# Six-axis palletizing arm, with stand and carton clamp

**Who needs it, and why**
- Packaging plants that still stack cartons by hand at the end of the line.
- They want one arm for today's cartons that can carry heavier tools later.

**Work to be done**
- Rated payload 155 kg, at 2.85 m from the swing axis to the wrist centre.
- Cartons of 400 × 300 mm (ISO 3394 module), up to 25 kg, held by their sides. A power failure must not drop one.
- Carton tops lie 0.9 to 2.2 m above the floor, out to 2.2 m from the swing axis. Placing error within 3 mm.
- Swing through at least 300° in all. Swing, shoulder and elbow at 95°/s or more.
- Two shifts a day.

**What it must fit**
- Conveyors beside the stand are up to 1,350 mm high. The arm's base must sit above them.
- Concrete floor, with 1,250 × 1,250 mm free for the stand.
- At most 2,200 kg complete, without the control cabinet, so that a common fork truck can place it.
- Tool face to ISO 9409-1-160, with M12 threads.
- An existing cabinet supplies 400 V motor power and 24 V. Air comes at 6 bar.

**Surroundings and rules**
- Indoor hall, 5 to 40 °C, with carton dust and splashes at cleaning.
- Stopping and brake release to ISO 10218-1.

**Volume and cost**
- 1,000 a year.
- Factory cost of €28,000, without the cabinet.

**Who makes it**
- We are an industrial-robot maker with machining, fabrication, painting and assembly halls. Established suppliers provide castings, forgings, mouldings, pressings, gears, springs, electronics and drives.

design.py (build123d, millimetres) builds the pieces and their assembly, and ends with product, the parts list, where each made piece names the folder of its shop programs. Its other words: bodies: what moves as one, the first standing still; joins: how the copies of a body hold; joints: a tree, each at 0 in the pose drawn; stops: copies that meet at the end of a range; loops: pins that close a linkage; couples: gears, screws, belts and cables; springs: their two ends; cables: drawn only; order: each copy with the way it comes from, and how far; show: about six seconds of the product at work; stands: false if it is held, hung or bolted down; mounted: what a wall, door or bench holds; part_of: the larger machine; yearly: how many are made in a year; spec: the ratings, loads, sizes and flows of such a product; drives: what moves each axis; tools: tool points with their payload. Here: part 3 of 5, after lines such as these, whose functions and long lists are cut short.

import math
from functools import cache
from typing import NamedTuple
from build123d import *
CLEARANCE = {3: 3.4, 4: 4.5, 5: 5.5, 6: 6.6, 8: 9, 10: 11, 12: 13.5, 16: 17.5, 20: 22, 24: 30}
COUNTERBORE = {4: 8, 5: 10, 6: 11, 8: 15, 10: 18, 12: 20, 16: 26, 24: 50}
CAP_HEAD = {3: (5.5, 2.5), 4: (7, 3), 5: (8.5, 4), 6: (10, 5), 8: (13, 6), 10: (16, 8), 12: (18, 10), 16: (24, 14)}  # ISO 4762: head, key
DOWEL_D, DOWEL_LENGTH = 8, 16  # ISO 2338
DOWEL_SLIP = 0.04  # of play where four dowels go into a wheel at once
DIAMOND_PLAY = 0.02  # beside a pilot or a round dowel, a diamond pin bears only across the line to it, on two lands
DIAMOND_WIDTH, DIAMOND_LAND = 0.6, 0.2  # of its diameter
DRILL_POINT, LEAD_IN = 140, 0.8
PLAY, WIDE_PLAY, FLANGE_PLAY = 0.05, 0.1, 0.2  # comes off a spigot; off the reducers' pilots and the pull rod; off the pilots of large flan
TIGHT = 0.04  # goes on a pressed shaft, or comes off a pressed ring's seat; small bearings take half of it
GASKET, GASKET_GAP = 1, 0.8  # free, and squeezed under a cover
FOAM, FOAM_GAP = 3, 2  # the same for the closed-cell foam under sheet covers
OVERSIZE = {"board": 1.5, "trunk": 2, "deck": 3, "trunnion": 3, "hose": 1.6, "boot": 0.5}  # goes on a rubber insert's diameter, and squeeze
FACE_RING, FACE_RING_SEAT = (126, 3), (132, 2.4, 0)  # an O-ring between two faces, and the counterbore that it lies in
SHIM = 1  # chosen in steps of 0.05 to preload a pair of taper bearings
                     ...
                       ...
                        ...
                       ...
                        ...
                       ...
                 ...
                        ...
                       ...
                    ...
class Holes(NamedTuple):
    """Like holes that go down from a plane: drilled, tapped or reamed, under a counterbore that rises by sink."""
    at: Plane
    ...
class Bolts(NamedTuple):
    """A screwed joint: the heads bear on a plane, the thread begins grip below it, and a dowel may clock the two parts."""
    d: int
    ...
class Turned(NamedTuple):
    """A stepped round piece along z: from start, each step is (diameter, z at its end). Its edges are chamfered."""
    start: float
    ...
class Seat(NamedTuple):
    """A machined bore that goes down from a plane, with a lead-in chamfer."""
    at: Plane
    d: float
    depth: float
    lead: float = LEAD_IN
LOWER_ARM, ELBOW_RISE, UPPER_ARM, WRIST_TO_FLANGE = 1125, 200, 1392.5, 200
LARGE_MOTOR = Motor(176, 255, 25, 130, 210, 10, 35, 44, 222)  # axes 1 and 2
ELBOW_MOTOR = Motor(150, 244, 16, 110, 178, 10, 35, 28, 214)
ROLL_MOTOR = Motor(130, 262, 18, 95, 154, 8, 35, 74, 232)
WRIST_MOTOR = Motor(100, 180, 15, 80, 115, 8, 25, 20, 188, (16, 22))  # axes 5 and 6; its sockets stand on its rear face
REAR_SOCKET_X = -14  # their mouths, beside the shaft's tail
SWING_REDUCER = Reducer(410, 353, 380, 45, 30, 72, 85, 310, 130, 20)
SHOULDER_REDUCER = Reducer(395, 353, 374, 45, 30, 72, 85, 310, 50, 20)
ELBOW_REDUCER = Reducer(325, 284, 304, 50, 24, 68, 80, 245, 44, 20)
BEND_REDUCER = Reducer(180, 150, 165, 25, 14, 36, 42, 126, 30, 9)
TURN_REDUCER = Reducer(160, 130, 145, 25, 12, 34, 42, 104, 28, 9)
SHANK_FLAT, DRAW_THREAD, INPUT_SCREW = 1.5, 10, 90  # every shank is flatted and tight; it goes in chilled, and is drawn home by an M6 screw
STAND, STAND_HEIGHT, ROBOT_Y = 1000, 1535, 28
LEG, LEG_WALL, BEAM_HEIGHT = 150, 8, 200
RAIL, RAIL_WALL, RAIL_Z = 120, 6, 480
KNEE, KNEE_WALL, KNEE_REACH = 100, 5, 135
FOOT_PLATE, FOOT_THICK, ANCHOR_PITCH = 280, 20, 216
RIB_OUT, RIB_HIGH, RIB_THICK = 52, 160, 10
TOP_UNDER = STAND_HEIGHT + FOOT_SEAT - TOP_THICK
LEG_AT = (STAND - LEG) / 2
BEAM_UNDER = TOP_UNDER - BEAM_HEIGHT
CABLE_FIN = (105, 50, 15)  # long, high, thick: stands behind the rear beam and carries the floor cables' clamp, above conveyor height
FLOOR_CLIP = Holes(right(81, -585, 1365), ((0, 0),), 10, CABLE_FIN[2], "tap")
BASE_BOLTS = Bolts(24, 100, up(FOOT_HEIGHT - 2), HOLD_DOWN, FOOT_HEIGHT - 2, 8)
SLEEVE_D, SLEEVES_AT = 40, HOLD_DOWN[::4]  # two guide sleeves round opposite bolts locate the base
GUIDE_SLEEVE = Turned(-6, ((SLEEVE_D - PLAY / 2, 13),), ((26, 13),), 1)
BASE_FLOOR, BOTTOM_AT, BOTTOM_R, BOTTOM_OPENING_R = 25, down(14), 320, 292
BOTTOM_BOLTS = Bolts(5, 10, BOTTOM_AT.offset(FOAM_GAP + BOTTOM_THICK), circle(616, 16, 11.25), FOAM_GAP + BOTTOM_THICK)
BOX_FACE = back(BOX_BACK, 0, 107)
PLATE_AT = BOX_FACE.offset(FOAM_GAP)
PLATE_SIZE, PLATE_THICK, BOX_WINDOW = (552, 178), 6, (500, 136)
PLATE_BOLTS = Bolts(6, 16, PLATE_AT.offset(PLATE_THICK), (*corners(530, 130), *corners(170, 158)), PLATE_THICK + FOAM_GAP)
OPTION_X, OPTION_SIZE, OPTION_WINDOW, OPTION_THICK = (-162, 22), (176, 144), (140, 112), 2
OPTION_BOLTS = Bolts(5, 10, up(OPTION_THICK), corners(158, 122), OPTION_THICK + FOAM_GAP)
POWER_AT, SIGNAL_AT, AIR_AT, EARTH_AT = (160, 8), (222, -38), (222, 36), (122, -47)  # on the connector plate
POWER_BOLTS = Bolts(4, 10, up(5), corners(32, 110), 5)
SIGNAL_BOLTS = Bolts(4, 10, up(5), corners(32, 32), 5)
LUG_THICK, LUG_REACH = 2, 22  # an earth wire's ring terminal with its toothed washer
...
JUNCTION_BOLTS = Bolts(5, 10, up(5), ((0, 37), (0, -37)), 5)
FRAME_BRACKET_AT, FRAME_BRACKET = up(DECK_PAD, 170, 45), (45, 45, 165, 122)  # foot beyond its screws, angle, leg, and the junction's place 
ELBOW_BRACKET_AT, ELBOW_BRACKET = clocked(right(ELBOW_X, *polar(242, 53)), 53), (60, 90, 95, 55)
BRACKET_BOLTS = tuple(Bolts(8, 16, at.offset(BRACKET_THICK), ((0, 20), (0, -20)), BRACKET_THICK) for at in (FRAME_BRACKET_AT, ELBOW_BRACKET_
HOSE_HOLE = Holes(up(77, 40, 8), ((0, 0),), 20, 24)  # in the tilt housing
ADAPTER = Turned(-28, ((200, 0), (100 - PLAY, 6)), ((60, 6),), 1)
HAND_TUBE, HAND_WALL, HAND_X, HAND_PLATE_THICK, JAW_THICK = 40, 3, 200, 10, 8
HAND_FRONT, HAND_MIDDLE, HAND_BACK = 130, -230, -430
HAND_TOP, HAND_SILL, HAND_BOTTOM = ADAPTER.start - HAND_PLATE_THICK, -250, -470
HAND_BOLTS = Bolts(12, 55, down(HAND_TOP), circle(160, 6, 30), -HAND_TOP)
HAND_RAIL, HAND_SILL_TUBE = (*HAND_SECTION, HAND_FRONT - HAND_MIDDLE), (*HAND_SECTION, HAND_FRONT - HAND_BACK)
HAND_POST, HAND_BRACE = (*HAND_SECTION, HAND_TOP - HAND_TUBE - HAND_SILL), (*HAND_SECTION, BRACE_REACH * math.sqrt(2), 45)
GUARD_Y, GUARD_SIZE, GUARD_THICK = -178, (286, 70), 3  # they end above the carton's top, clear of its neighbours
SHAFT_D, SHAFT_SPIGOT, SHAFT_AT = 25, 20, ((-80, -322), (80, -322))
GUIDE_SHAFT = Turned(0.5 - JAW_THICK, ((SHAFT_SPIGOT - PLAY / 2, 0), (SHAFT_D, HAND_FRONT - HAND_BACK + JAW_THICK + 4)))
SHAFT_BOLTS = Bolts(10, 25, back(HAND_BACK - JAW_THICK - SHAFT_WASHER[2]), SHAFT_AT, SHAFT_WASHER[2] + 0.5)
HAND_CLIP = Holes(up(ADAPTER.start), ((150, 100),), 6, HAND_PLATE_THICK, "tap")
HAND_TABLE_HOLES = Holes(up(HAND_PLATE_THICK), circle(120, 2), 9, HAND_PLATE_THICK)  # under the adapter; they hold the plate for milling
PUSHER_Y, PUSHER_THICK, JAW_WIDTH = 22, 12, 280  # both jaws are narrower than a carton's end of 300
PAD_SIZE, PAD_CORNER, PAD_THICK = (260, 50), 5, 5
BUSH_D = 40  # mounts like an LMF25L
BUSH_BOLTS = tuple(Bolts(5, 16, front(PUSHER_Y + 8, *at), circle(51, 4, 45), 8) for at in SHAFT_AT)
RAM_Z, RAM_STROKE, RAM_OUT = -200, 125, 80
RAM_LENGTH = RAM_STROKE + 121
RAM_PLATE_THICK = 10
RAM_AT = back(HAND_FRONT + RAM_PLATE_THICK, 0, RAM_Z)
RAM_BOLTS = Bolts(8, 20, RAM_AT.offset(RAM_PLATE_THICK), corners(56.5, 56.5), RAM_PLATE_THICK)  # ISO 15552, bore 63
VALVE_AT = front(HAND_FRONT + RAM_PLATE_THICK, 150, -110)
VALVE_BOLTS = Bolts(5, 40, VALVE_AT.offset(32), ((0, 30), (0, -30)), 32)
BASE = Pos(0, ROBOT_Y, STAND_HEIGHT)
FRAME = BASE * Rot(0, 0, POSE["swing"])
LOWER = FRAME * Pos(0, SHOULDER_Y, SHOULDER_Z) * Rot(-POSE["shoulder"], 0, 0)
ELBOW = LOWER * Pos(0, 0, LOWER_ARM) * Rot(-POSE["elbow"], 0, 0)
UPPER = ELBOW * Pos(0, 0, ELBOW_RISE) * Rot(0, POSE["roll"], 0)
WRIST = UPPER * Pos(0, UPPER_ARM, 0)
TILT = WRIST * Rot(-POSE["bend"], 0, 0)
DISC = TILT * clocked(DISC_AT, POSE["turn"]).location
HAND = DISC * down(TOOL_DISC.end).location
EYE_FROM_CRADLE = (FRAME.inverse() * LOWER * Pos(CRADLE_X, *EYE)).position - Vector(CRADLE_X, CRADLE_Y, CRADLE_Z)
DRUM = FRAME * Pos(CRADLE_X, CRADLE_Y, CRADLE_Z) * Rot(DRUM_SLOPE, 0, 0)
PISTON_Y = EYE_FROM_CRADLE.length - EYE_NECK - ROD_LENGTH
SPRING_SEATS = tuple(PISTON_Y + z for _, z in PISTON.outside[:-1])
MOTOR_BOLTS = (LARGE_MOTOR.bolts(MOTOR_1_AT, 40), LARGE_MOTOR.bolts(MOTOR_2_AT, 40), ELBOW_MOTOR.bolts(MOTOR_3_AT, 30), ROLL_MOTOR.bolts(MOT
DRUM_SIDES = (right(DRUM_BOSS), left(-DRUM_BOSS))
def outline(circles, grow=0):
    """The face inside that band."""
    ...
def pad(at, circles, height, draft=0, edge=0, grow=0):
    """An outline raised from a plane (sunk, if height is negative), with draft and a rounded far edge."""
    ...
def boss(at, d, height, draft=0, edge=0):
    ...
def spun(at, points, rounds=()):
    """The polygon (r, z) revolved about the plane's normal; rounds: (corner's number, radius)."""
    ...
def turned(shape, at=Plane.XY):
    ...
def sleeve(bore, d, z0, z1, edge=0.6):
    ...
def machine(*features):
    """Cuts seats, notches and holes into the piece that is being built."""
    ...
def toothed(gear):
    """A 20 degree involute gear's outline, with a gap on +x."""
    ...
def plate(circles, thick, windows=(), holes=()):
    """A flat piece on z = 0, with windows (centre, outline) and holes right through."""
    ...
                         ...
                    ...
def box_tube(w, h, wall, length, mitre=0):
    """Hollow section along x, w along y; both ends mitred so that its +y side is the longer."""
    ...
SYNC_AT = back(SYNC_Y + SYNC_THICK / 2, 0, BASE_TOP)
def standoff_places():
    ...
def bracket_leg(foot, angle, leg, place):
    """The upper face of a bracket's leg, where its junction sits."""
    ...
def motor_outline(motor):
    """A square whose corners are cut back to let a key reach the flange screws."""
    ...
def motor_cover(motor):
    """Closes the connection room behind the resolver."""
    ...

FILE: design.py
def make_roll_motor_cover(): return motor_cover(ROLL_MOTOR)


# ---------------------------------------------------------------- Gaskets: outline, opening and screws
def motor_gasket(motor): return (motor_outline(motor), motor_outline(motor._replace(square=motor.square - 30, pcd=motor.pcd - 22)), motor.lid_bolts(Plane.XY))
def gasket(outside, opening, bolts, thick=GASKET, more=()): return plate(outside, thick, [((0, 0), opening)], [(h.d, h.points) for h in (bolts.clear, *more)])


WRIST_GASKET = (WRIST_SIDE, tuple((u, v, r - 18) for u, v, r in WRIST_SIDE), WRIST_COVER_BOLTS[0])
TILT_GASKET = (TILT_COVER_PLAN, panel(TILT_ROOM, TILT_ROOM, 15), TILT_COVER_BOLTS)
BOTTOM_GASKET = (((0, 0, BOTTOM_R),), ((0, 0, BOTTOM_OPENING_R),), BOTTOM_BOLTS)
CONNECTOR_GASKET = (panel(*PLATE_SIZE, 6), panel(*BOX_WINDOW, 14), PLATE_BOLTS)
OPTION_GASKET = (panel(*OPTION_SIZE, 8), panel(*OPTION_WINDOW, 10), OPTION_BOLTS)
BOARD_GASKET = (panel(*BOARD_COVER_SIZE, 14), panel(*BOARD_ROOM[:2], 10), BOARD_COVER_BOLTS)


def make_large_motor_gasket(): return gasket(*motor_gasket(LARGE_MOTOR))
def make_elbow_motor_gasket(): return gasket(*motor_gasket(ELBOW_MOTOR))
def make_roll_motor_gasket(): return gasket(*motor_gasket(ROLL_MOTOR))
def make_wrist_gasket(): return gasket(*WRIST_GASKET, more=[BEND_ZERO_WAY])
def make_tilt_gasket(): return gasket(*TILT_GASKET)
def make_bottom_gasket(): return gasket(*BOTTOM_GASKET, FOAM)
def make_connector_gasket(): return gasket(*CONNECTOR_GASKET, FOAM)
def make_option_gasket(): return gasket(*OPTION_GASKET, FOAM)
def make_board_gasket(): return gasket(*BOARD_GASKET, FOAM)


# ---------------------------------------------------------------- Turned pieces
def lathe_piece(shape, *holes):
    with BuildPart() as part:
        with BuildSketch(Plane.XZ):
            Polygon(*shape.side(1), *shape.side(-1)[::-1], align=None)
        revolve(axis=Axis.Z)
        machine(*holes)
    return part.part


CABLE_TUBE_HOLES = (CABLE_TUBE_BOLTS.clear.within(up(DECK_PAD)),)
GUIDE_HOLES = (GUIDE_BOLTS.clear.within(front(DRUM_NOSE)),)
ROLL_SHAFT_HOLES = tuple(h.within(front(0)) for h in (TUBE_BOLTS.tapped, TUBE_BOLTS.pin_below, ROLL_WHEEL_BOLTS.tapped, *(b.pin_below for b in ROLL_WHEEL_DOWELS)))
ROLL_SHAFT_NOTCH = ROLL_ZERO[1]._replace(at=Plane(front(0).location.inverse() * ROLL_ZERO[1].at.location))
CABLE_GUIDE_HOLES = (CABLE_GUIDE_BOLTS.clear.within(CABLE_GUIDE_AT), Holes(up(CABLE_GUIDE.end), SEAL_SLEEVE_BOLTS.points, COUNTERBORE[5], CABLE_GUIDE.end - SEAL_SLEEVE.end + 0.5))
SEAL_SLEEVE_HOLES = (SEAL_SLEEVE_BOLTS._replace(points=SEAL_SLEEVE_BOLTS.points + CABLE_GUIDE_BOLTS.points).clear.within(CABLE_GUIDE_AT),)
HATCH_HOLES = (HATCH_BOLTS.clear.within(HATCH_AT),)
MOTOR_FLANGE_HOLES = tuple(h.within(MOTOR_5_AT) for h in (MOTOR_FLANGE_BOLTS.clear, MOTOR_BOLTS[4].tapped))
TRUNNION_HOLES = (TRUNNION_BOLTS.clear.within(right(0)),)
TOOL_DISC_HOLES = (TOOL_HOLES, TOOL_PIN, TURN_ZERO[1], DISC_BOLTS.clear, DISC_BOLTS.pin_below._replace(at=up(20), depth=20.5))
ADAPTER_HOLES = (Holes(Plane.XY, HAND_BOLTS.points, CLEARANCE[12], 0.5 - ADAPTER.start), TOOL_PIN._replace(at=Plane.XY, depth=1 - ADAPTER.start))
REAR_SHAFT_HOLES = (Holes(Plane.XY, ((0, 0),), 16, 24, "tap"),)


def make_cable_tube(): return lathe_piece(CABLE_TUBE, *CABLE_TUBE_HOLES)
def make_stop_pin(): return lathe_piece(STOP_PIN)
def make_piston(): return lathe_piece(PISTON)
def make_pull_rod(): return lathe_piece(ROD)
def make_guide_tube(): return lathe_piece(GUIDE, *GUIDE_HOLES)
def make_rear_shaft(): return lathe_piece(REAR_SHAFT, *REAR_SHAFT_HOLES)
def make_front_shaft(): return lathe_piece(FRONT_SHAFT)
def make_eye_spacer(): return lathe_piece(EYE_SPACER)
def make_roll_shaft(): return lathe_piece(ROLL_SHAFT, *ROLL_SHAFT_HOLES, ROLL_SHAFT_NOTCH)
def make_cable_guide(): return lathe_piece(CABLE_GUIDE, *CABLE_GUIDE_HOLES)
def make_seal_sleeve(): return lathe_piece(SEAL_SLEEVE, *SEAL_SLEEVE_HOLES)
def make_guide_sleeve(): return lathe_piece(GUIDE_SLEEVE)
def make_tube_hatch(): return lathe_piece(HATCH, *HATCH_HOLES)
def make_motor_flange(): return lathe_piece(MOTOR_FLANGE, *MOTOR_FLANGE_HOLES)
def make_idler_stud(): return lathe_piece(IDLER_STUD)
def make_tool_disc(): return lathe_piece(TOOL_DISC, *TOOL_DISC_HOLES)
def make_hand_adapter(): return lathe_piece(ADAPTER, *ADAPTER_HOLES)


def make_trunnion():
    with BuildPart() as part:
        add(lathe_piece(TRUNNION, *TRUNNION_HOLES))
        with BuildSketch(TRUNNION_GROOVE.at):
            Circle(TILT_BEARING[1] / 2)
            Circle(TRUNNION_GROOVE.d / 2, mode=Mode.SUBTRACT)
        extrude(amount=TRUNNION_GROOVE.width, mode=Mode.SUBTRACT)
    return part.part


# ---------------------------------------------------------------- The rest of the balancer
def make_balancer_lid():
    return plate(DRUM_LID, DRUM_LID_THICK, holes=[through(DRUM_LID_BOLTS), (DRUM_LID_HOLE, ((0, 0),)), (CAP_BOLTS.d, CAP_BOLTS.points), JACK_THREADS, DRUM_VENT])


CAP_HOLES = CAP_BOLTS.clear.on(down(CAP_PROFILE[-1][1] - CAP_THICK))
CAP_VENT = CAP_HOLES._replace(d=DRUM_VENT[0], points=DRUM_VENT[1])


def cap_line():
    with BuildLine() as line:
        FilletPolyline(*CAP_PROFILE, radius=10)
    return line.wire()


def make_balancer_cap():
    with BuildPart() as part:
        with BuildSketch(Plane.XZ):
            add(Face(cap_line().offset_2d(CAP_THICK, side=Side.RIGHT)))
        revolve(axis=Axis.Z)
        machine(CAP_HOLES, CAP_VENT)
    return part.part


def make_rod_eye():
    with BuildPart() as part:
        extrude(outline(EYE_SHAPE), EYE_WIDTH / 2, both=True)
        add(boss(*EYE_GROOVE), mode=Mode.SUBTRACT)
        machine(*EYE_SEATS, EYE_THREAD, *EYE_GREASE)
    return part.part


def coil(spring, seat):
    with BuildPart() as part:
        with BuildSketch():
            Circle(spring[1] / 2)
            Circle(spring[1] / 2 - spring[0], mode=Mode.SUBTRACT)
        extrude(amount=DRUM_FLOOR - seat)
    return part.part


def make_outer_spring(): return coil(OUTER_SPRING, SPRING_SEATS[0])
def make_inner_spring(): return coil(INNER_SPRING, SPRING_SEATS[1])
def make_core_spring(): return coil(CORE_SPRING, SPRING_SEATS[2])
def make_keeper(): return plate(KEEPER, KEEPER_THICK, holes=[through(KEEPER_BOLTS[0])])


# ---------------------------------------------------------------- Gears
def wheel(blank, gear, *holes, keyway=None, less=None):
    rim = 2 * gear.r - 2.8 * gear.module
    with BuildPart() as part:
        add(turned(blank._replace(outside=tuple((min(d, rim), z) for d, z in blank.outside), sharp=rim)))
        if keyway:
            Box(keyway[1], keyway[0], 2 * blank.end + 2, align=(Align.MIN, Align.CENTER, Align.CENTER), mode=Mode.SUBTRACT)
        if less:
            add(less, mode=Mode.SUBTRACT)
        machine(*holes)
        extrude(toothed(gear).make_holes([Wire.make_circle(rim / 2, up(gear.start))]), gear.end - gear.start, dir=(0, 0, 1))
    return part.part


def draw_screw(motor, length, at=Plane.XY):
    """The screw that draws a shank into the motor's shaft, whose end lies on that plane."""
    grip = length - DRAW_THREAD
    return Bolts(6, length, at.offset(grip - motor.shank[1]), ((0, 0),), grip, 55)


def shanked(motor, steps, screw, sharp=0):
    """Round steps on a shank for that motor, bored for a draw screw of that length."""
    d, long = motor.shank
    return Turned(-long, ((d + TIGHT / 2, 0), *steps), ((CLEARANCE[6], draw_screw(motor, screw).at.origin.Z), (COUNTERBORE[6], steps[-1][1])), 0.5, sharp)


def shank_flat(motor):
    d, long = motor.shank
    return Solid.make_box(4, d, long, up(-2 - long, d / 2 - SHANK_FLAT, -d / 2))


def pinion_blank(motor, gear, neck, screw):
    return shanked(motor, [(neck, gear.start)] * bool(neck) + [(gear.tip, gear.end)], screw, gear.tip)


PINIONS = {"swing": (LARGE_MOTOR, SWING_PINION, 34, 60), "roll": (ROLL_MOTOR, ROLL_PINION, 0, 60), "bend": (WRIST_MOTOR, BEND_PINION, 24, 50)}  # motor, teeth, neck, screw


def pinion(motor, gear, neck, screw):
    return wheel(pinion_blank(motor, gear, neck, screw), gear, less=shank_flat(motor))

CENTRE_GEAR_HOLES = (CENTRE_GEAR_BOLTS.clear.within(CENTRE_GEAR_AT),)
ROLL_WHEEL_HOLES = tuple(h.within(ROLL_WHEEL_AT) for h in (ROLL_WHEEL_BOLTS.clear, ROLL_WHEEL_BOLTS.clear._replace(d=DOWEL_D + DOWEL_SLIP, points=tuple(b.dowel for b in ROLL_WHEEL_DOWELS))))
IDLER_KEYWAY = (IDLER_KEY[0], IDLER_KEY[3] + IDLER_KEY[1] + 0.3)


def make_swing_pinion(): return pinion(*PINIONS["swing"])
def make_roll_pinion(): return pinion(*PINIONS["roll"])
def make_bend_pinion(): return pinion(*PINIONS["bend"])
def make_centre_gear(): return wheel(CENTRE_GEAR_BLANK, CENTRE_GEAR, *CENTRE_GEAR_HOLES)
def make_roll_wheel(): return wheel(ROLL_WHEEL_BLANK, ROLL_WHEEL, *ROLL_WHEEL_HOLES)
def make_idler_wheel(): return wheel(IDLER_WHEEL_BLANK, IDLER_WHEEL, keyway=IDLER_KEYWAY)
def make_bend_idler(): return wheel(BEND_IDLER_BLANK, BEND_IDLER)
def make_bend_wheel(): return wheel(BEND_WHEEL_BLANK, BEND_WHEEL, keyway=BEND_WHEEL_KEY)


def make_idler_key():
    wide, high, long, floor = IDLER_KEY
    with BuildPart() as part:
        with BuildSketch(right(floor, 0, IDLER_KEY_Z)):
            SlotOverall(long, wide, rotation=90)
        extrude(amount=high)
    return part.part


def make_idler_shaft():
    return wheel(IDLER_SHAFT, IDLER_PINION, less=make_idler_key())


def meshed(gear, at, mate, mate_at):
    """The gear's plane, turned so that a tooth stands in its mate's gap."""
    centre = mate_at.to_local_coords(at.origin)
    toward = math.degrees(math.atan2(centre.Y, centre.X))
    return Plane(at.origin, clocked(mate_at, toward + 180 + (toward * mate.teeth + 180) / gear.teeth).x_dir, at.z_dir)


# ---------------------------------------------------------------- Carton clamp
HAND_WIDTH, HAND_BORE = 2 * HAND_X + HAND_TUBE, panel(HAND_TUBE - 2 * HAND_WALL, HAND_TUBE - 2 * HAND_WALL, HAND_WALL)


def make_hand_plate():
    windows = [((x, -165), panel(130, 70, 15)) for x in (-90, 90)]
    return plate(shifted(panel(HAND_WIDTH - 20, HAND_FRONT - HAND_MIDDLE - 10, 6), (0, (HAND_FRONT + HAND_MIDDLE) / 2)), HAND_PLATE_THICK, windows, [through(HAND_BOLTS), (60, ((0, 0),)), *((h.d, h.points) for h in (HAND_CLIP, HAND_TABLE_HOLES))])


def make_hand_rail(): return box_tube(*HAND_RAIL)
def make_hand_sill(): return box_tube(*HAND_SILL_TUBE)
def make_hand_post(): return box_tube(*HAND_POST)
def make_hand_brace(): return box_tube(*HAND_BRACE)
def make_rail_cap(): return plate(tuple((u, v, r - 0.2) for u, v, r in HAND_BORE), HAND_WALL)


def make_fixed_jaw():
    half = ((HAND_WIDTH / 2 - 6, HAND_SILL - 6, 6), (HAND_WIDTH / 2 - 6, -294, 6), (JAW_WIDTH / 2 + 20, -320, -20), (JAW_WIDTH / 2 - 6, HAND_BOTTOM + 6, 6))
    return plate((*half, *((-x, z, r) for x, z, r in half[::-1])), JAW_THICK, [((0, -372), panel(100, 64, 8))], [(SHAFT_SPIGOT, SHAFT_AT)])


def valve_threads():
    return shifted(VALVE_BOLTS.points, (VALVE_AT.origin.X, VALVE_AT.origin.Z))


def make_ram_plate():
    """Its wings, which are welded to the posts, reach down to the ram's axis."""
    half = ((HAND_WIDTH / 2 - 6, HAND_TOP - 6, 6), (HAND_WIDTH / 2 - 6, RAM_Z + 6, 6), (130, RAM_Z - 20, -20), (90, -345, 20))
    shape = (*half, *((-x, z, r) for x, z, r in half[::-1]))
    holes = [(SHAFT_D, SHAFT_AT), (46, ((0, RAM_Z),)), (CLEARANCE[8], shifted(RAM_BOLTS.points, (0, RAM_Z))), (VALVE_BOLTS.d, valve_threads())]
    return plate(shape, RAM_PLATE_THICK, [((0, -105), panel(130, 60, 15))], holes)


def bush_threads():
    return tuple(p for at in SHAFT_AT for p in shifted(BUSH_BOLTS[0].points, at))


def make_moving_jaw(seat=BUSH_D):
    half = ((20, RAM_Z + 10, 20), (120, -276, -20), (JAW_WIDTH / 2 - 8, -304, 8), (JAW_WIDTH / 2 - 8, HAND_BOTTOM + 8, 8))
    return plate((*half, *((-x, z, r) for x, z, r in half[::-1])), PUSHER_THICK, holes=[(seat, SHAFT_AT), (16.5, ((0, RAM_Z),)), (5, bush_threads())])


SHAFT_THREAD = SHAFT_BOLTS.tapped._replace(at=down(GUIDE_SHAFT.start), points=((0, 0),))


def make_guide_shaft(): return lathe_piece(GUIDE_SHAFT, SHAFT_THREAD)
def make_side_guard(): return plate(panel(*GUARD_SIZE, 12), GUARD_THICK)
def make_jaw_pad(): return plate(panel(*PAD_SIZE, PAD_CORNER), PAD_THICK)


# ---------------------------------------------------------------- Bought: motors
def motor_stack(motor):
    """From the flange backward, the ends (z) of front bearing, winding, rear bearing, brake and resolver."""
    tail = -motor.length
    return {"nose": (-16, -2), "winding": (tail + 78, -26), "tail": (tail + 56, tail + 70), "brake": (tail + 26, tail + 54), "resolver": (tail + 8, tail + 24)}


def motor_case(motor, lid=True):
    stack, inner = motor_stack(motor), round(0.56 * motor.square)
    with BuildPart() as part:
        add(pad(Plane.XY, panel(motor.square, motor.square, 12), -motor.flange))
        add(pad(up(-motor.flange), motor_outline(motor), motor.flange - motor.length, grow=-1.5))
        flutes = [pad(right(motor.square / 2 - 4, k * motor.square / 6), ((0, -motor.flange - 30, 3), (0, 66 - motor.length, 3)), 4) for k in (-1, 0, 1)]
        add([Rot(0, 0, 90 * k) * flute for k in range(4) for flute in flutes], mode=Mode.SUBTRACT)
        for z0, z1 in ((-motor.flange, -motor.flange - 22), (58 - motor.length, -motor.length)):  # end shields
            add(pad(up(z0), motor_outline(motor), z1 - z0))
        add(sleeve(0, motor.pilot - PLAY, -1, 8))
        add(sleeve(motor.pilot - 3.2, motor.pilot + 2, 2.5, 5.5, 0), mode=Mode.SUBTRACT)
        if lid:
            add(pad(right(motor.square / 2 - 2, 0, -motor.socket), panel(48, 28, 8), 16))
            add([boss(left(1 - motor.square / 2, way * motor.square / 5, 44 - motor.length), 9, 4, 0, 1) for way in (1, -1)])  # the brake's screws
        else:
            add(pad(down(1 - motor.length, REAR_SOCKET_X - 14), panel(28, 48, 6), 17))
        bearing, ends = motor.shaft + 24, [stack[k][1] for k in ("resolver", "brake", "tail", "winding", "nose")]
        add(turned(Turned(-motor.length, tuple(zip((motor.shaft + 0.2, bearing + 4, inner + 14, bearing, inner + 1.5, bearing, motor.shaft + 0.2), (3 - motor.length, ends[0] + 2, *ends[1:], 9))), (), 0)), mode=Mode.SUBTRACT)
        machine(motor.bolts(Plane.XY, 0).clear, *[motor.lid_bolts(Plane.XY).tapped] * lid)
    return part.part


def shank_socket(motor):
    d, long = motor.shank
    with BuildPart() as part:
        Cylinder(d / 2, long + 0.5, align=(Align.CENTER, Align.CENTER, Align.MAX))
        add(Pos(0, 0, -1) * shank_flat(motor), mode=Mode.SUBTRACT)
    return part.part


def rotor_thread(motor):
    return Holes(up(motor.reach - motor.shank[1] - 0.5), ((0, 0),), 6, DRAW_THREAD + 2, "tap")


def motor_rotor(motor):
    z0, z1 = motor_stack(motor)["winding"]
    with BuildPart() as part:
        add(turned(Turned(-motor.length, ((motor.shaft, z0 - 7.95), (motor.shaft + 8, z0), (round(0.56 * motor.square), z1 - 2), (motor.shaft + 8, -16.05), (motor.shaft, motor.reach)), (), 0.3)))
        add(Pos(0, 0, motor.reach) * shank_socket(motor), mode=Mode.SUBTRACT)
        machine(Seat(up(motor.reach), motor.shank[0], 2), rotor_thread(motor))
    return part.part


def motor_bearing(motor): return lathe_piece(Turned(0, ((motor.shaft + 24, 14),), ((motor.shaft + PLAY, 14),)))
def motor_brake(motor): return lathe_piece(Turned(motor_stack(motor)["brake"][0], ((round(0.56 * motor.square) + 14, motor_stack(motor)["brake"][1]),), ((motor.shaft + 0.4, motor_stack(motor)["brake"][1]),)))
def motor_resolver(motor): return lathe_piece(Turned(motor_stack(motor)["resolver"][0], ((motor.shaft + 28, motor_stack(motor)["resolver"][1]),), ((motor.shaft + 0.6, motor_stack(motor)["resolver"][1]),)))


# ---------------------------------------------------------------- Bought: cycloidal reducers
def races(unit):
    """Where the two main bearings begin."""
    return (unit.race / 2 - unit.back, unit.front - 1.5 * unit.race)


def ring_z(unit):
    """The O-ring's groove lies in the spigot that enters the housing."""
    return unit.flange + 8 if unit is BEND_REDUCER else -10


def reducer_case(unit, holes):
    a, b = races(unit)
    with BuildPart() as part:
        add(turned(Turned(-unit.back, ((unit.pilot - WIDE_PLAY, 0), (unit.od, unit.flange), (unit.pilot - WIDE_PLAY, unit.front)),
                          ((unit.hub + 0.1, a), (unit.hub + 6, a + unit.race), (unit.hub - unit.race, b), (unit.hub + 6, b + unit.race), (unit.hub + 0.1, unit.front)))))
        add(sleeve(unit.pilot - 4.8, unit.pilot + 2, ring_z(unit) - 2, ring_z(unit) + 2, 0), mode=Mode.SUBTRACT)
        machine(holes)
    return part.part


def reducer_bearing(unit):
    return lathe_piece(Turned(0, ((unit.hub + 6, unit.race),), ((unit.hub - 2 * unit.race + PLAY, unit.race),)))


def reducer_carrier(unit, *holes):
    a, b = races(unit)
    with BuildPart() as part:
        add(turned(Turned(-unit.back, ((unit.hub - PLAY, a - PLAY), (unit.hub - 2 * unit.race, b + unit.race + PLAY), (unit.hub - WIDE_PLAY, unit.face)))))
        far = ((80, unit.face + 1),) if unit is SWING_REDUCER else ()
        add(turned(Turned(-unit.back - 1, ((unit.bore + PLAY, -PLAY), (unit.bore + 13, 16 + PLAY), *far), (), 0)), mode=Mode.SUBTRACT)
        machine(*holes)
    return part.part


def input_gear(unit, at, motor, motor_at):
    """The reducer's sun gear: it comes loose with the reducer, and the motor's shaft carries it."""
    tail = (at.origin - motor_at.origin).length - motor.reach
    with BuildPart() as part:
        add(turned(shanked(motor, ((motor.shaft - 1, tail - unit.back - 2), (unit.bore, tail + 16)), INPUT_SCREW)))
        add(shank_flat(motor), mode=Mode.SUBTRACT)
    return part.part


def make_swing_input():
    top = SWING_AT.origin.Z - CENTRE_GEAR_AT.origin.Z
    return lathe_piece(Turned(top - 8, ((90 - PLAY, top), (SWING_REDUCER.bore, 0), (SWING_REDUCER.bore + 12, 16)), ((80, 16),)), CENTRE_GEAR_BOLTS.tapped.within(SWING_AT))


def make_bend_input():
    seat = BEND_GEARS_X - BEND_AT.origin.X
    with BuildPart() as part:
        add(turned(Turned(seat - 15.5, ((20 - 0.02, seat), (BEND_REDUCER.bore, 0), (BEND_REDUCER.bore + 12, 16)))))
        with BuildSketch(right(8, 0, seat - 8)):
            SlotOverall(14, BEND_WHEEL_KEY[0] - 0.02, rotation=90)
        extrude(amount=4.5)
        machine(BEND_WHEEL_BOLT.tapped.within(BEND_AT))
    return part.part


CARRIER_HOLES = {"swing": (SWING_HUB_BOLTS.tapped.within(SWING_AT), SWING_HUB_BOLTS.pin_below.within(SWING_AT), DRAIN_WAY._replace(depth=105).within(SWING_AT)),
                 "shoulder": tuple(h.on(up(SHOULDER_REDUCER.face)) for h in (SHOULDER_HUB_BOLTS.tapped, SHOULDER_HUB_BOLTS.pin_below)),
                 "elbow": tuple(h.on(up(ELBOW_REDUCER.face)) for h in (ELBOW_HUB_BOLTS.tapped, ELBOW_HUB_BOLTS.pin_below)),
                 "bend": (BEND_HUB_BOLTS._replace(sink=16).clear.within(BEND_AT), BEND_HUB_BOLTS.pin_above.within(BEND_AT)),
                 "turn": tuple(h.on(up(TURN_REDUCER.face)) for h in (DISC_BOLTS.tapped, DISC_BOLTS.pin_below))}


# ---------------------------------------------------------------- Bought: standard parts
@cache
def cap_screw(d, length):
    head, key = CAP_HEAD[d]
    with BuildPart() as part:
        add(spun(Plane.XY, ((0, -length), (d / 2 - 0.5, -length), (d / 2, 0.5 - length), (d / 2, 0), (head / 2, 0), (head / 2, 0.9 * d), (head / 2 - 0.1 * d, d), (0, d))))
        with BuildSketch(up(d)):
            RegularPolygon(key / 2, 6, major_radius=False)
        extrude(amount=-0.55 * d, mode=Mode.SUBTRACT)
    return part.part


def hexagon(flats, high, shank=0, length=0, bore=0):
    """A bolt with its shank below z = 0, or a nut."""
    with BuildPart() as part:
        with BuildSketch():
            RegularPolygon(flats / 2, 6, major_radius=False)
        extrude(amount=high)
        add(sleeve(bore, 1.17 * flats, 0, high, 0.07 * flats if not bore else 1), mode=Mode.INTERSECT)
        if shank:
            add(sleeve(0, shank, -length, 1))
    return part.part


def ring(bore, d, wide, edge=0.3):
    return lathe_piece(Turned(0, ((d, wide),), ((bore, wide),) if bore else (), edge))


def make_diamond_pin(d, length):
    """A round, tight shank below z = 0, and a head whose lands look along y."""
    land, waist = DIAMOND_LAND * d / 2, DIAMOND_WIDTH * d / 2
    with BuildPart() as part:
        add(turned(Turned(-length / 2, ((d + TIGHT / 2, -0.5), (d - DIAMOND_PLAY, length / 2)), (), LEAD_IN)))
        with BuildSketch(up(-0.5)):
            Polygon((land, -d / 2), (d, -d / 2), (d, d / 2), (land, d / 2), (waist, 0), align=None)
            mirror(about=Plane.YZ)
        extrude(amount=length, mode=Mode.SUBTRACT)
    return part.part


def bearing_ring(bearing, outer):
    """One ring of a rolling bearing; the inner one carries the rollers as a rib that runs in the outer one's track."""
    bore, d, wide = bearing
    middle, rib = (bore + d) / 2, (d - bore) / 8
    if outer:
        return lathe_piece(Turned(0, ((d, wide),), ((middle + rib, wide / 4 - 0.03), (middle + 2 * rib + PLAY, 0.75 * wide + 0.03), (middle + rib, wide))))
    return lathe_piece(Turned(0, ((middle - rib, wide / 4), (middle + 2 * rib, 0.75 * wide), (middle - rib, wide)), ((bore, wide),)))


def lip_seal(bore, d, wide):
    with BuildPart() as part:
        add(spun(Plane.XY, ((d / 2, 0), (d / 2, wide), (bore / 2 + 1, wide), (bore / 2 - 0.1, 0.4 * wide), (bore / 2 - 0.1, 0.2 * wide), (bore / 2 + 3, 0.2 * wide), (bore / 2 + 3.5, wide - 2.5), (d / 2 - 2.5, wide - 2.5), (d / 2 - 2.5, 0))))
    return part.part


def o_ring(seat, cord):
    """In a groove 0.8 cords deep, in a spigot of that diameter."""
    with BuildPart() as part:
        Torus(seat / 2 - 0.3 * cord, cord / 2)
    return part.part


def make_oil_plug():
    with BuildPart() as part:
        add(turned(OIL_PLUG))
        with BuildSketch(up(OIL_PLUG.end)):
            RegularPolygon(4, 6, major_radius=False)
        extrude(amount=-7.5, mode=Mode.SUBTRACT)
    return part.part


def cable_seal(kind, d, long, cables):
    """A split rubber insert that closes a hole round its cables, and grips them."""
    return lathe_piece(Turned(-long, ((d + OVERSIZE[kind], 0), (d + 5, 3))), *(Holes(up(3), ((u, v),), size, long + 4) for size, u, v in cables))


def make_button_boot():
    r, face = (BUTTON_HOLE + OVERSIZE["boot"]) / 2, BOARD_COVER_THICK
    with BuildPart() as part:
        add(spun(Plane.XY, ((0, -1), (2, -1), (2, 1.3), (r - 2, 1.3), (r - 2, -1), (r, -1), (r, face), (r + 2, face), (r + 2, face + 3), (r - 1, face + 3), (r - 1, face + 0.1), (0, face + 0.1))))
    return part.part


def make_grease_nipple():
    with BuildPart() as part:
        add(hexagon(7, 3, 6, 5.5))
        add(turned(Turned(2, ((4.5, 6), (6.5, 10)), (), 1.2)))
        Cylinder(1, 30, mode=Mode.SUBTRACT)
    return part.part


def circlip(bore, d, thick):
    with BuildPart() as part:
        add(ring(bore, d, thick, 0))
        Box(d, 16, 10, align=(Align.MIN, Align.CENTER, Align.CENTER), mode=Mode.SUBTRACT)
    return part.part


def make_drain_union():
    with BuildPart() as part:
        add(hexagon(17, 7, DRAIN_PORT.d, 9))
        add(sleeve(0, 16, 6, 20))
        Cylinder(4, 60, mode=Mode.SUBTRACT)
    return part.part


def make_drain_cock(): return lathe_piece(Turned(-30, ((16, -14), (WRIST_CLIP[0], 14), (20, 34)), ((8, 34),)))
def make_board_cable_seal(): return cable_seal("board", BOARD_CABLE_HOLE.d, 16, BOARD_CABLES[0])
def make_trunk_seal(): return cable_seal("trunk", BOARD_CABLE_HOLE.d, 16, BOARD_CABLES[1])
def make_deck_cable_seal(): return cable_seal("deck", CABLE_TUBE.inside[0][0], 16, AXIS_1_CABLES)
def make_trunnion_seal(): return cable_seal("trunnion", TRUNNION.inside[0][0], 20, AXIS_5_CABLES)
def make_hose_seal(): return cable_seal("hose", HOSE_HOLE.d, 18, HAND_CABLES)
def make_tube_plug(): return plate(HAND_BORE, 12)
def make_face_o_ring(): return o_ring(FACE_RING[0] + 1.6 * FACE_RING[1], FACE_RING[1])


def clip(bore, height, d, stud):
    with BuildPart() as part:
        add(turned(Turned(-10, ((bore + 10, 10),), ((bore, 10),), 1), front(0, 0, height)))
        add(sleeve(0, d, -stud, height - bore / 2 - 2))
        add(hexagon(CAP_HEAD[d][0], 0.85 * d))
    return part.part


def make_harness_clip(): return clip(*HARNESS_CLIP)
def make_wrist_clip(): return clip(*WRIST_CLIP)
def make_hose_clip(): return clip(*HOSE_CLIP)
def make_drain_clip(): return clip(*DRAIN_CLIP)


def make_earth_lug():
    with BuildPart() as part:
        add(plate(((0, 0, 6), (0, 4 - LUG_REACH, 3)), LUG_THICK, holes=[(6.4, ((0, 0),))]))
        add(boss(front(-LUG_REACH, 0, 3.5), 6.6, 9))
    return part.part


def make_damper():
    with BuildPart() as part:
        add(pad(Plane.XY, panel(*DAMPER_SIZE[:2], 5), DAMPER_SIZE[2], 0, 3))
        machine(DAMPER_BOLTS[0].clear.within(DAMPER_BOLTS[0].face))
    return part.part


def flanged_box(flange, body, bolts, tail=None):
    """A bought housing on a screwed flange."""
    with BuildPart() as part:
        add(pad(Plane.XY, panel(*flange, 4), bolts.grip))
        add(pad(Plane.XY, panel(*body[:2], 6), body[2], 0, 2))
        if tail:
            add(tail)
        machine(bolts.clear.on(up(bolts.grip)))
    return part.part


def make_power_socket(): return flanged_box((46, 122), (42, 96, 28), POWER_BOLTS, pad(Plane.XY, panel(34, 88, 4), -24))
def make_signal_socket(): return flanged_box((42, 42), (23, 23, 22), SIGNAL_BOLTS, boss(Plane.XY, 26, -22))
def make_junction(): return flanged_box((JUNCTION[0], 88), JUNCTION, JUNCTION_BOLTS)
def make_battery(): return flanged_box((40, 96), BATTERY, BATTERY_BOLTS)


def make_power_plug():
    with BuildPart() as part:
        add(pad(up(18), panel(50, 104, 9), 72, 2, 6))
        add(boss(back(-46, 0, 52), 38, 28, 0, 4))  # the cable leaves downward
        add(pad(Plane.XY, panel(42, 96, 6), 28), mode=Mode.SUBTRACT)
    return part.part


def make_signal_plug():
    with BuildPart() as part:
        add(turned(Turned(12, ((38, 34), (30, 64)), (), 2)))
        add(boss(back(0, 0, 48), 24, 40, 0, 2))
        add(pad(Plane.XY, panel(23, 23, 6), 22), mode=Mode.SUBTRACT)
    return part.part


def make_air_union():
    with BuildPart() as part:
        add(hexagon(22, 8, AIR_THREAD, 24))
        add(sleeve(0, 17, 7, 20))
        Cylinder(4, 60, mode=Mode.SUBTRACT)
    return part.part


def make_linear_bush():
    return lathe_piece(Turned(-104, ((BUSH_D - PLAY / 2, 0), (62, 8)), ((SHAFT_D + WIDE_PLAY, 8),)), BUSH_BOLTS[0].clear.on(up(8)))


def make_ram_barrel():
    with BuildPart() as part:
        add(pad(Plane.XY, panel(70, 70, 14), -RAM_LENGTH))
        for z in (0, 36 - RAM_LENGTH):
            add(pad(up(z), panel(75, 75, 6), -36))
            add(boss(right(36, 0, z - 18), 16, 16))
        add(boss(Plane.XY, 45, 28))
        add(turned(Turned(45 - RAM_LENGTH, ((63, -46), (20 + PLAY, 29)), (), 0)), mode=Mode.SUBTRACT)
        machine(RAM_BOLTS.tapped.within(RAM_AT))
    return part.part


def make_ram_rod():
    piston, shoulder = -46 - RAM_STROKE + RAM_OUT, RAM_AT.origin.Y - PUSHER_Y
    return lathe_piece(Turned(piston - 30, ((63 - PLAY, piston), (20, shoulder), (16, shoulder + 32))))


def make_valve():
    with BuildPart() as part:
        add(pad(Plane.XY, panel(44, 84, 3), 32))
        add(pad(up(2, 0, -62), panel(30, 44, 4), 44, 0, 3))
        machine(VALVE_BOLTS.clear.within(VALVE_AT))
    return part.part


# ---------------------------------------------------------------- Where every copy goes, in the order of assembly
LINKS = {"stand": Location(), "base": BASE, "frame": FRAME, "drum": DRUM, "rod": DRUM, "lower arm": LOWER, "elbow housing": ELBOW, "upper arm": UPPER, "wrist": WRIST, "tilt": TILT, "disc": DISC, "hand": HAND, "jaw": HAND,
         "centre gear": FRAME, "rotor 1": FRAME, "rotor 2": FRAME, "rotor 3": ELBOW, "rotor 4": ELBOW, "roll idler": ELBOW, "rotor 5": WRIST, "bend idler": WRIST, "bend wheel": WRIST, "rotor 6": TILT}
SAME_BODY = {"stand": "base", "wrist": "upper arm", "disc": "hand"}
PLACES, BODIES, JOINS = {}, {"base": []}, []


def where(link, at): return LINKS[link] * (at.location if isinstance(at, Plane) else at)
def point(link, *xyz): return [round(v, 3) for v in where(link, Pos(*xyz)).position]
def heading(link, way): return [round(v, 6) for v in (LINKS[link] * Pos(*way)).position - LINKS[link].position]
def last(piece): return f"{piece}-{len(PLACES[piece])}"


def copy(piece, link, at=Plane.XY, on=None, join=None):
    """Names one more copy of a piece, at a place on a link; on: the link that carries it, if another; join: (how, to what)."""
    PLACES.setdefault(piece, []).append(where(link, at))
    BODIES.setdefault(SAME_BODY.get(on or link, on or link), []).append(last(piece))
    if join:
        JOINS.extend([last(piece), other, join[0]] for other in join[1:])
    return last(piece)


def step(names, link, way, travel): return {"put": names, "from": heading(link, way), "travel": travel}
def first(*names): return {"put": list(names)}


def put(piece, link, at, travel, join=None, way=None):
    """One copy comes along its own z; from below, if travel is negative."""
    return step([copy(piece, link, at, join=join)], link, way or Plane(at.location if isinstance(at, Plane) else at).z_dir * math.copysign(1, travel), abs(travel))


def group(name, steps, link, way, travel): return [{"group": name, "steps": steps}, step(["@" + name], link, way, travel)]
def screws(bolts, link): return step([copy(f"Screw M{bolts.d}x{bolts.length}", link, seat) for seat in bolts.clear.seats()], link, bolts.at.z_dir, bolts.length + bolts.sink + 5)
def dowel(bolts, link, into, way=1): return put("Dowel", link, bolts.pin_below.seats(-DOWEL_LENGTH / 2)[0], 20 * way, ("press", into + "-1"))
def singly(together): return [{**together, "put": [name]} for name in together["put"]]
def oil_plugs(sets, link): return [step([copy("Oil plug", link, seat) for seat in holes.seats()], link, holes.at.z_dir, 25) for holes in sets]
def stretched(piece, link, at): return {"put": [copy(piece, link, at)], "in_place": "opened"}  # an O-ring is stretched over its spigot
def face_ring(link, face, travel): return put("Face O-ring", link, face.offset(-FACE_RING_SEAT[1] / 2), travel)
def cover(name, link, bolts, travel): return [put(f"{name} gasket", link, bolts.face, travel), put(f"{name} cover", link, bolts.face.offset(GASKET_GAP), travel), screws(bolts, link)]
def earth(bolts, link, travel): return [put("Earth lug", link, bolts.face, travel), screws(bolts, link)]
def lid(gasket, piece, link, bolts, travel): return [put(gasket, link, bolts.face, travel), put(piece, link, bolts.face.offset(FOAM_GAP), travel), screws(bolts, link)]


def diamond(bolts, link, into, way=1, centre=(0, 0)):
    """It is pressed in with its relieved sides toward and away from the centre: a pilot's, or a round dowel's."""
    at = clocked(Plane(bolts.pin_below.seats()[0]), math.degrees(math.atan2(bolts.dowel[1] - centre[1], bolts.dowel[0] - centre[0])))
    return put("Diamond pin", link, at if way > 0 else flipped(at), 20, ("press", into + "-1"))


def dowel_pair(pair, link, into):
    """A round dowel places the piece, and a diamond pin keeps it from turning."""
    return [dowel(pair[0], link, into), diamond(pair[1], link, into, centre=pair[0].dowel)]


def bearing(name, link, at, outer, inner, travel, housing=None, shaft=None):
    rings = [copy(f"{name} {side} ring", link, at, on, seat and ("press", seat)) for side, on, seat in (("outer", outer, housing), ("inner", inner, shaft))]
    return step(rings, link, at.z_dir * math.copysign(1, travel), abs(travel))


def reducer(name, unit, link, at, output, driven=None):
    """driven: the body of an input that runs in the reducer's own bearings."""
    parts = [copy(f"{name} reducer case", link, at), copy(f"{name} reducer carrier", link, at, output)]
    if driven:
        parts.append(copy(f"{name} reducer input", link, at, driven))
    return [first(*parts, *(copy(f"{name} reducer bearing", link, at.offset(z)) for z in races(unit))), stretched(f"{name} reducer O-ring", link, at.offset(ring_z(unit)))]


def motor(axis, name, unit, link, at, gear, screw=INPUT_SCREW, gear_at=None):
    """A motor gets its gear on the bench, with its shaft's tail on an anvil so that its bearings take no force; then its cover. It goes in along its shaft."""
    rotor, stack, gear_at = f"rotor {axis}", motor_stack(unit), gear_at or at.offset(unit.reach)
    parts = [copy(f"{name} motor {part}", link, at) for part in ("stator", "brake", "resolver")] + [copy(f"{name} motor bearing", link, at.offset(stack[end][0])) for end in ("nose", "tail")]
    steps = [first(*parts, copy(f"{name} motor rotor", rotor, gear_at.offset(-unit.reach))), stretched(f"{name} motor O-ring", link, at.offset(4))]
    steps += [put(gear, rotor, gear_at, 50, ("press", last(f"{name} motor rotor"))), screws(draw_screw(unit, screw, gear_at), rotor)]
    if unit is not WRIST_MOTOR:
        steps += cover(f"{name} motor", link, unit.lid_bolts(at), 20)
    return [*group(f"motor {axis}", steps, link, -at.z_dir, 150), screws(MOTOR_BOLTS[axis - 1], link)]


def junction_at(at, shape): return Plane(at.location * bracket_leg(*shape))

def pedestal_steps():
    quarters = [Rot(0, 0, 90 * k) for k in range(4)]
    steps = [first(*(copy("Foot plate", "stand", q * Pos(LEG_AT, LEG_AT)) for q in quarters))]
    for k, q in enumerate(quarters, 1):
        foot = q * Pos(LEG_AT, LEG_AT, FOOT_THICK)
        steps.append(put("Leg", "stand", foot * Pos(0, 0, (BEAM_UNDER - FOOT_THICK) / 2) * Rot(0, 90, 0), 50, ("weld", f"Foot plate-{k}"), (0, 0, 1)))
        steps += [put("Foot rib", "stand", foot * side * Pos(LEG / 2, RIB_THICK / 2) * Rot(90, 0, 0), 60, ("weld", f"Leg-{k}", f"Foot plate-{k}"), Plane(q * side).x_dir) for side in quarters]
    for k, q in enumerate(quarters, 1):
        legs, out = (f"Leg-{k}", f"Leg-{k % 4 + 1}"), Plane(q).y_dir
        steps.append(put("Rail", "stand", q * Pos(0, LEG_AT, RAIL_Z), 200, ("weld", *legs), out))
        steps.append(put("Top beam", "stand", q * Pos(0, LEG_AT, BEAM_UNDER + BEAM_HEIGHT / 2), 220, ("weld", *legs, *[f"Top beam-{k - 1}"] * (k > 1), *["Top beam-1"] * (k == 4)), (0, 0, 1)))
        for way, leg in zip((1, -1), legs):
            knee = q * Pos(way * (STAND / 2 - LEG - KNEE_REACH / 2), LEG_AT, BEAM_UNDER - KNEE_REACH / 2) * Rot(0, way * 45, 0) * Rot(-90, 0, 0)
            steps.append(put("Knee", "stand", knee, 160, ("weld", leg, f"Top beam-{k}"), out))
    steps.append(put("Top plate", "stand", up(TOP_UNDER), 50, ("weld", *(f"Top beam-{k}" for k in range(1, 5)))))
    steps.append(put("Cable fin", "stand", right(FLOOR_CLIP.at.origin.X - CABLE_FIN[2], -STAND / 2, FLOOR_CLIP.at.origin.Z), 60, ("weld", "Top beam-3"), (0, -1, 0)))
    steps.append(put("Harness clip", "stand", FLOOR_CLIP.at, 150))
    steps += [put("Guide sleeve", "base", up(0, *at), 20) for at in SLEEVES_AT]
    anchors = [q * Pos(LEG_AT + x, LEG_AT + y, FOOT_THICK) for q in quarters for x, y in corners(ANCHOR_PITCH, ANCHOR_PITCH)]
    return steps + singly(step([copy("Anchor bolt", "stand", at) for at in anchors], "stand", (0, 0, 1), 190))


def swing_steps():
    """Base, gearbox 1 and frame go together on the bench, since the carrier's screws go in from below."""
    gearbox = [*reducer("Swing", SWING_REDUCER, "frame", SWING_AT, "base", "centre gear"), put("Centre gear", "centre gear", CENTRE_GEAR_AT, 30), screws(CENTRE_GEAR_BOLTS, "centre gear")]
    PLACES["Swing reducer carrier"] = [where("base", SWING_AT)]
    frame = [first(copy("Frame", "frame")), *group("gearbox 1", gearbox, "frame", (0, 0, -1), 100), screws(SWING_CASE_BOLTS, "frame"), put("Stop pin", "frame", STOP_PIN_AT, STOP_PIN_SEAT.depth + 1), screws(STOP_PIN_BOLT, "frame"), *oil_plugs(FRAME_PLUGS, "frame")]
    base = [first(copy("Base", "base")), put("Harness clip", "base", clocked(BASE_CLIP.at, 90), 150), put("Drain clip", "base", ROOF_CLIP.at, 150),
            dowel(NECK_BOLTS, "base", "Base"), put("Gearbox foot", "base", Plane.XY, 30), screws(NECK_BOLTS, "base"),
            screws(NECK_BLANKS, "base"), put("Drain union", "base", DRAIN_PORT.at, 20), {"put": [copy("Wrist clip", "base", COCK_CLIP_AT)], "path": [[0, 0, 30], [0, -100, 0]]},
            put("Drain cock", "base", COCK_AT, 120, ("clamp", last("Wrist clip"))),
            *earth(BASE_EARTH, "base", 200), *dowel_pair(SYNC_DOWELS, "base", "Base"), put("Sync bracket", "base", SYNC_AT, 150, way=(0, 0, 1)), screws(SYNC_BOLTS, "base"),
            put("Tube seal", "base", flipped(TUBE_SEAL_AT.offset(TUBE_SEAL[2])), -130, ("press", "Gearbox foot-1")), face_ring("base", up(CARRIER_Z), 130), diamond(SWING_HUB_BOLTS, "base", "Gearbox foot", -1),
            *group("frame", frame, "base", (0, 0, 1), 150), screws(SWING_HUB_BOLTS, "base"), put("Cable tube", "frame", up(DECK_PAD), 250), screws(CABLE_TUBE_BOLTS, "frame"),
            put("Deck cable seal", "frame", clocked(up(DECK_PAD + CABLE_TUBE.end), 90), 25, ("press", "Cable tube-1")), *lid("Bottom gasket", "Bottom cover", "base", BOTTOM_BOLTS, 30)]
    pinion_at = meshed(SWING_PINION, MOTOR_1_AT.offset(LARGE_MOTOR.reach), CENTRE_GEAR, CENTRE_GEAR_AT)
    return [*group("base", base, "base", (0, 0, 1), 50), *(put(piece, "base", seat, 110) for piece, lift in (("Base washer", 0), ("Base bolt", 4)) for seat in BASE_BOLTS.clear.seats(lift)),
            *motor(1, "Large", LARGE_MOTOR, "frame", MOTOR_1_AT, "Swing pinion", PINIONS["swing"][-1], pinion_at)]


def on_plate(u, v, lift=0): return Plane(PLATE_AT.location * Pos(u, v, PLATE_THICK + lift))


def connector_steps():
    steps = [first(copy("Connector plate", "base", PLATE_AT))]
    for x in OPTION_X:
        steps += lid("Option gasket", "Option plate", "base", OPTION_BOLTS._replace(at=on_plate(x, 0, OPTION_BOLTS.grip)), 40)
    for piece, bolts, at in (("Power socket", POWER_BOLTS, POWER_AT), ("Signal socket", SIGNAL_BOLTS, SIGNAL_AT)):
        steps += [put(piece, "base", on_plate(*at), 40), screws(bolts._replace(at=on_plate(*at, bolts.grip)), "base")]
    steps += [put("Air union", "base", on_plate(*AIR_AT), 40), put("Thin nut M16", "base", flipped(on_plate(*AIR_AT, -PLATE_THICK)), 30), *earth(PLATE_EARTH, "base", 30)]
    return [put("Connector gasket", "base", BOX_FACE, 20), *group("connector plate", steps, "base", (0, -1, 0), 40), screws(PLATE_BOLTS, "base"),
            put("Power plug", "base", on_plate(*POWER_AT), 30, ("press", "Power socket-1")), put("Signal plug", "base", on_plate(*SIGNAL_AT), 30, ("press", "Signal socket-1"))]


def board_steps():
    inside, board_back = flipped(BOARD_COVER_AT), STANDOFF + BOARD_THICK
    places = tuple((u, -v) for u, v in standoff_places())
    boards = [first(copy("Board cover", "frame", BOARD_COVER_AT)),
              step([copy("Standoff", "frame", inside.location * Pos(u, v, -BOARD_COVER_THICK), join=("press", "Board cover-1")) for u, v in places], "frame", (-1, 0, 0), 20),
              step([copy("Button boot", "frame", BOARD_COVER_AT.location * Pos(u, v + BRAKE_BOARD_V), join=("press", "Board cover-1")) for u, v in BUTTONS], "frame", (-1, 0, 0), 10),
              put("Measurement board", "frame", MEASURE_BOARD_AT, 20), put("Brake board", "frame", BRAKE_BOARD_AT, -20),
              screws(Bolts(3, 8, inside.offset(board_back), places, BOARD_THICK), "frame")]
    seals = [put(piece, "frame", seat, 25, ("press", "Frame-1")) for piece, seat in zip(("Board cable seal", "Trunk seal"), BOARD_CABLE_HOLE.seats(-4))]
    return [*seals, put("Battery", "frame", BATTERY_AT, 80), screws(BATTERY_BOLTS, "frame"), put("Board gasket", "frame", BOARD_FACE, 130), *group("boards", boards, "frame", (-1, 0, 0), 130), screws(BOARD_COVER_BOLTS, "frame")]


def bracket_steps(piece, link, at, shape, bolts):
    seat = junction_at(at, shape)
    bench = [first(copy(piece, link, at)), put("Junction", link, seat, 20), screws(JUNCTION_BOLTS._replace(at=seat.offset(JUNCTION_BOLTS.grip)), link)]
    return [*group(piece.lower(), bench, link, at.z_dir, 80), screws(bolts, link)]


def shoulder_steps():
    gearbox = reducer("Shoulder", SHOULDER_REDUCER, "frame", SHOULDER_AT, "lower arm")
    PLACES["Shoulder reducer carrier"] = [where("lower arm", right(FRAME_RIGHT))]
    arm = [first(copy("Lower arm", "lower arm")), *(s for bolts in DAMPER_BOLTS for s in (put("Damper", "lower arm", bolts.face, 20), screws(bolts, "lower arm"))),
           *earth(ARM_EARTH, "lower arm", 200), *(put("Harness clip", "lower arm", hole.at, 200) for hole in ARM_CLIPS)]
    return [*group("gearbox 2", gearbox, "frame", (1, 0, 0), 120), screws(SHOULDER_CASE_BOLTS, "frame"), *motor(2, "Large", LARGE_MOTOR, "frame", MOTOR_2_AT, "Shoulder reducer input"),
            *bracket_steps("Frame bracket", "frame", FRAME_BRACKET_AT, FRAME_BRACKET, BRACKET_BOLTS[0]),
            diamond(SHOULDER_HUB_BOLTS, "lower arm", "Shoulder reducer carrier"), *group("lower arm", arm, "frame", (1, 0, 0), 100), screws(SHOULDER_HUB_BOLTS, "lower arm")]


def balancer_steps():
    """A press holds the springs while the lid goes on. Screws in its jacking threads then run the eye out to the ear, and give way to the cap once the front shaft is in."""
    wide, eye_at = ROLLER_BEARING[2], right(0, EYE_FROM_CRADLE.length)
    guide = [first(copy("Guide tube", "drum", front(DRUM_NOSE))), *(put("Guide bush", "drum", front(DRUM_NOSE + z), way, ("press", "Guide tube-1")) for z, way in ((GUIDE.start, -50), (GUIDE.inside[1][1], 50))),
             put("Rod wiper", "drum", back(DRUM_NOSE + GUIDE.end), -20, ("press", "Guide tube-1"))]
    rod = [first(copy("Pull rod", "rod", front(PISTON_Y))), put("Piston", "rod", front(PISTON_Y), -70), put("Piston nut", "rod", back(PISTON_Y + PISTON.inside[0][1]), 40)]
    eye = [first(copy("Rod eye", "rod", eye_at)), bearing("Roller bearing", "rod", eye_at.offset(-wide / 2), "rod", "lower arm", 40, "Rod eye-1"), put("Eye spacer", "lower arm", EAR_AT, -30),
           put("Eye circlip", "rod", eye_at.offset(wide / 2), 20, ("snap", "Rod eye-1")), put("Grease nipple", "rod", eye_at.location * EYE_FLANK.location, 15)]
    drum = [first(copy("Balancer housing", "drum")), *(bearing("Roller bearing", "drum", side.offset(-wide), "drum", "frame", 40, "Balancer housing-1") for side in DRUM_SIDES),
            *(put("Grease nipple", "drum", thread.at, 15) for thread, _ in DRUM_GREASE),
            *group("rod guide", guide, "drum", (0, 1, 0), 240), screws(GUIDE_BOLTS, "drum"), put("Outer spring", "drum", front(SPRING_SEATS[0]), -520), put("Inner spring", "drum", front(SPRING_SEATS[1]), -520),
            put("Core spring", "drum", front(SPRING_SEATS[2]), -520), *group("pull rod", rod, "drum", (0, -1, 0), 640), *group("rod eye", eye, "drum", (0, 1, 0), 50), put("Balancer lid", "drum", back(DRUM_BACK), 30), screws(DRUM_LID_BOLTS, "drum")]
    steps = group("balancer", drum, "frame", (0, -0.6, 0.8), 620)
    for side, bolts in zip(CRADLE_SIDES, KEEPER_BOLTS):
        steps += [put("Rear shaft", "frame", side, 120), put("Keeper", "frame", side, 20), screws(bolts, "frame")]
    return [*steps, put("Front shaft", "lower arm", EAR_AT, 100), screws(FRONT_SHAFT_BOLT, "lower arm"),
            put("Balancer cap", "drum", front(DRUM_BACK - DRUM_LID_THICK - CAP_PROFILE[-1][1]), -30), screws(CAP_BOLTS, "drum")]


def elbow_steps():
    link = "elbow housing"
    idler_at = meshed(IDLER_PINION, IDLER_AT, ROLL_WHEEL, back(CASE_FLOOR, 0, ELBOW_RISE))
    pinion_at = meshed(ROLL_PINION, MOTOR_4_AT.offset(ROLL_MOTOR.reach), IDLER_WHEEL, idler_at)
    gearbox = reducer("Elbow", ELBOW_REDUCER, link, ELBOW_AT, "lower arm")
    PLACES["Elbow reducer carrier"] = [where("lower arm", right(ELBOW_X, 0, LOWER_ARM))]
    housing = [first(copy("Elbow housing", link)), *oil_plugs(ELBOW_PLUGS, link), *group("gearbox 3", gearbox, link, (1, 0, 0), 120), screws(ELBOW_CASE_BOLTS, link), *motor(3, "Elbow", ELBOW_MOTOR, link, MOTOR_3_AT, "Elbow reducer input"),
               bearing("Nose bearing", "upper arm", front(NOSE_BEARING_Y), link, "upper arm", 70, "Elbow housing-1"),
               put("Nose seal", link, front(NOSE_Y - 1 - NOSE_SEAL[2], 0, ELBOW_RISE), 30, ("press", "Elbow housing-1")), put("Roll shaft", "upper arm", front(0), 480),
               bearing("Tail bearing", "upper arm", front(CASE_FLOOR), link, "upper arm", -100, "Elbow housing-1"), *(dowel(bolts, "upper arm", "Roll shaft") for bolts in ROLL_WHEEL_DOWELS),
               put("Idler shim", link, idler_at.offset(IDLER_SHOULDERS[0] - IDLER_BEARING[2] - SHIM), 80), bearing("Idler bearing", link, idler_at.offset(IDLER_SHOULDERS[0] - IDLER_BEARING[2]), link, "roll idler", 80, shaft="Idler shaft-1"),
               put("Guide seal", "upper arm", front(ROLL_SHAFT.start), -40, ("press", "Roll shaft-1")), put("Roll shim", "upper arm", ROLL_WHEEL_AT, 60), put("Roll wheel", "upper arm", ROLL_WHEEL_AT, 60), screws(ROLL_WHEEL_BOLTS, "upper arm"), *motor(4, "Roll", ROLL_MOTOR, link, MOTOR_4_AT, "Roll pinion", PINIONS["roll"][-1], pinion_at)]
    idler = [first(copy("Idler shaft", "roll idler", idler_at)), put("Idler key", "roll idler", idler_at, 20, way=idler_at.x_dir), put("Idler wheel", "roll idler", idler_at, 60, ("press", "Idler shaft-1")),
             put("Idler washer", "roll idler", idler_at.offset(IDLER_HUB_END), 30), bearing("Idler bearing", link, idler_at.offset(IDLER_SHOULDERS[1]), link, "roll idler", 30, shaft="Idler shaft-1")]
    housing += [*group("roll idler", idler, link, (0, -1, 0), 120), put("Idler shim", link, idler_at.offset(IDLER_SHOULDERS[1] + IDLER_BEARING[2]), 20),
                *dowel_pair(GEAR_COVER_DOWELS, link, "Elbow housing"), put("Gear cover", link, Plane.XY, 80, way=(0, -1, 0)), screws(GEAR_COVER_BOLTS, link), *oil_plugs(GEAR_COVER_PLUGS, link),
                face_ring(link, CABLE_GUIDE_AT, 20), put("Seal sleeve", link, CABLE_GUIDE_AT, 120), screws(SEAL_SLEEVE_BOLTS, link),
                put("Cable guide", link, CABLE_GUIDE_AT, 30), screws(CABLE_GUIDE_BOLTS, link), put("Wrist clip", link, CASE_CLIP.at, 20),
                *bracket_steps("Elbow bracket", link, ELBOW_BRACKET_AT, ELBOW_BRACKET, BRACKET_BOLTS[1])]
    return [diamond(ELBOW_HUB_BOLTS, "lower arm", "Lower arm", -1), *group("elbow", housing, link, (-1, 0, 0), 100), screws(ELBOW_HUB_BOLTS, "lower arm"),
            dowel(TUBE_BOLTS, "upper arm", "Roll shaft"), put("Arm tube", "upper arm", Plane.XY, 30, way=(0, 1, 0)), *singly(screws(TUBE_BOLTS, "upper arm"))]
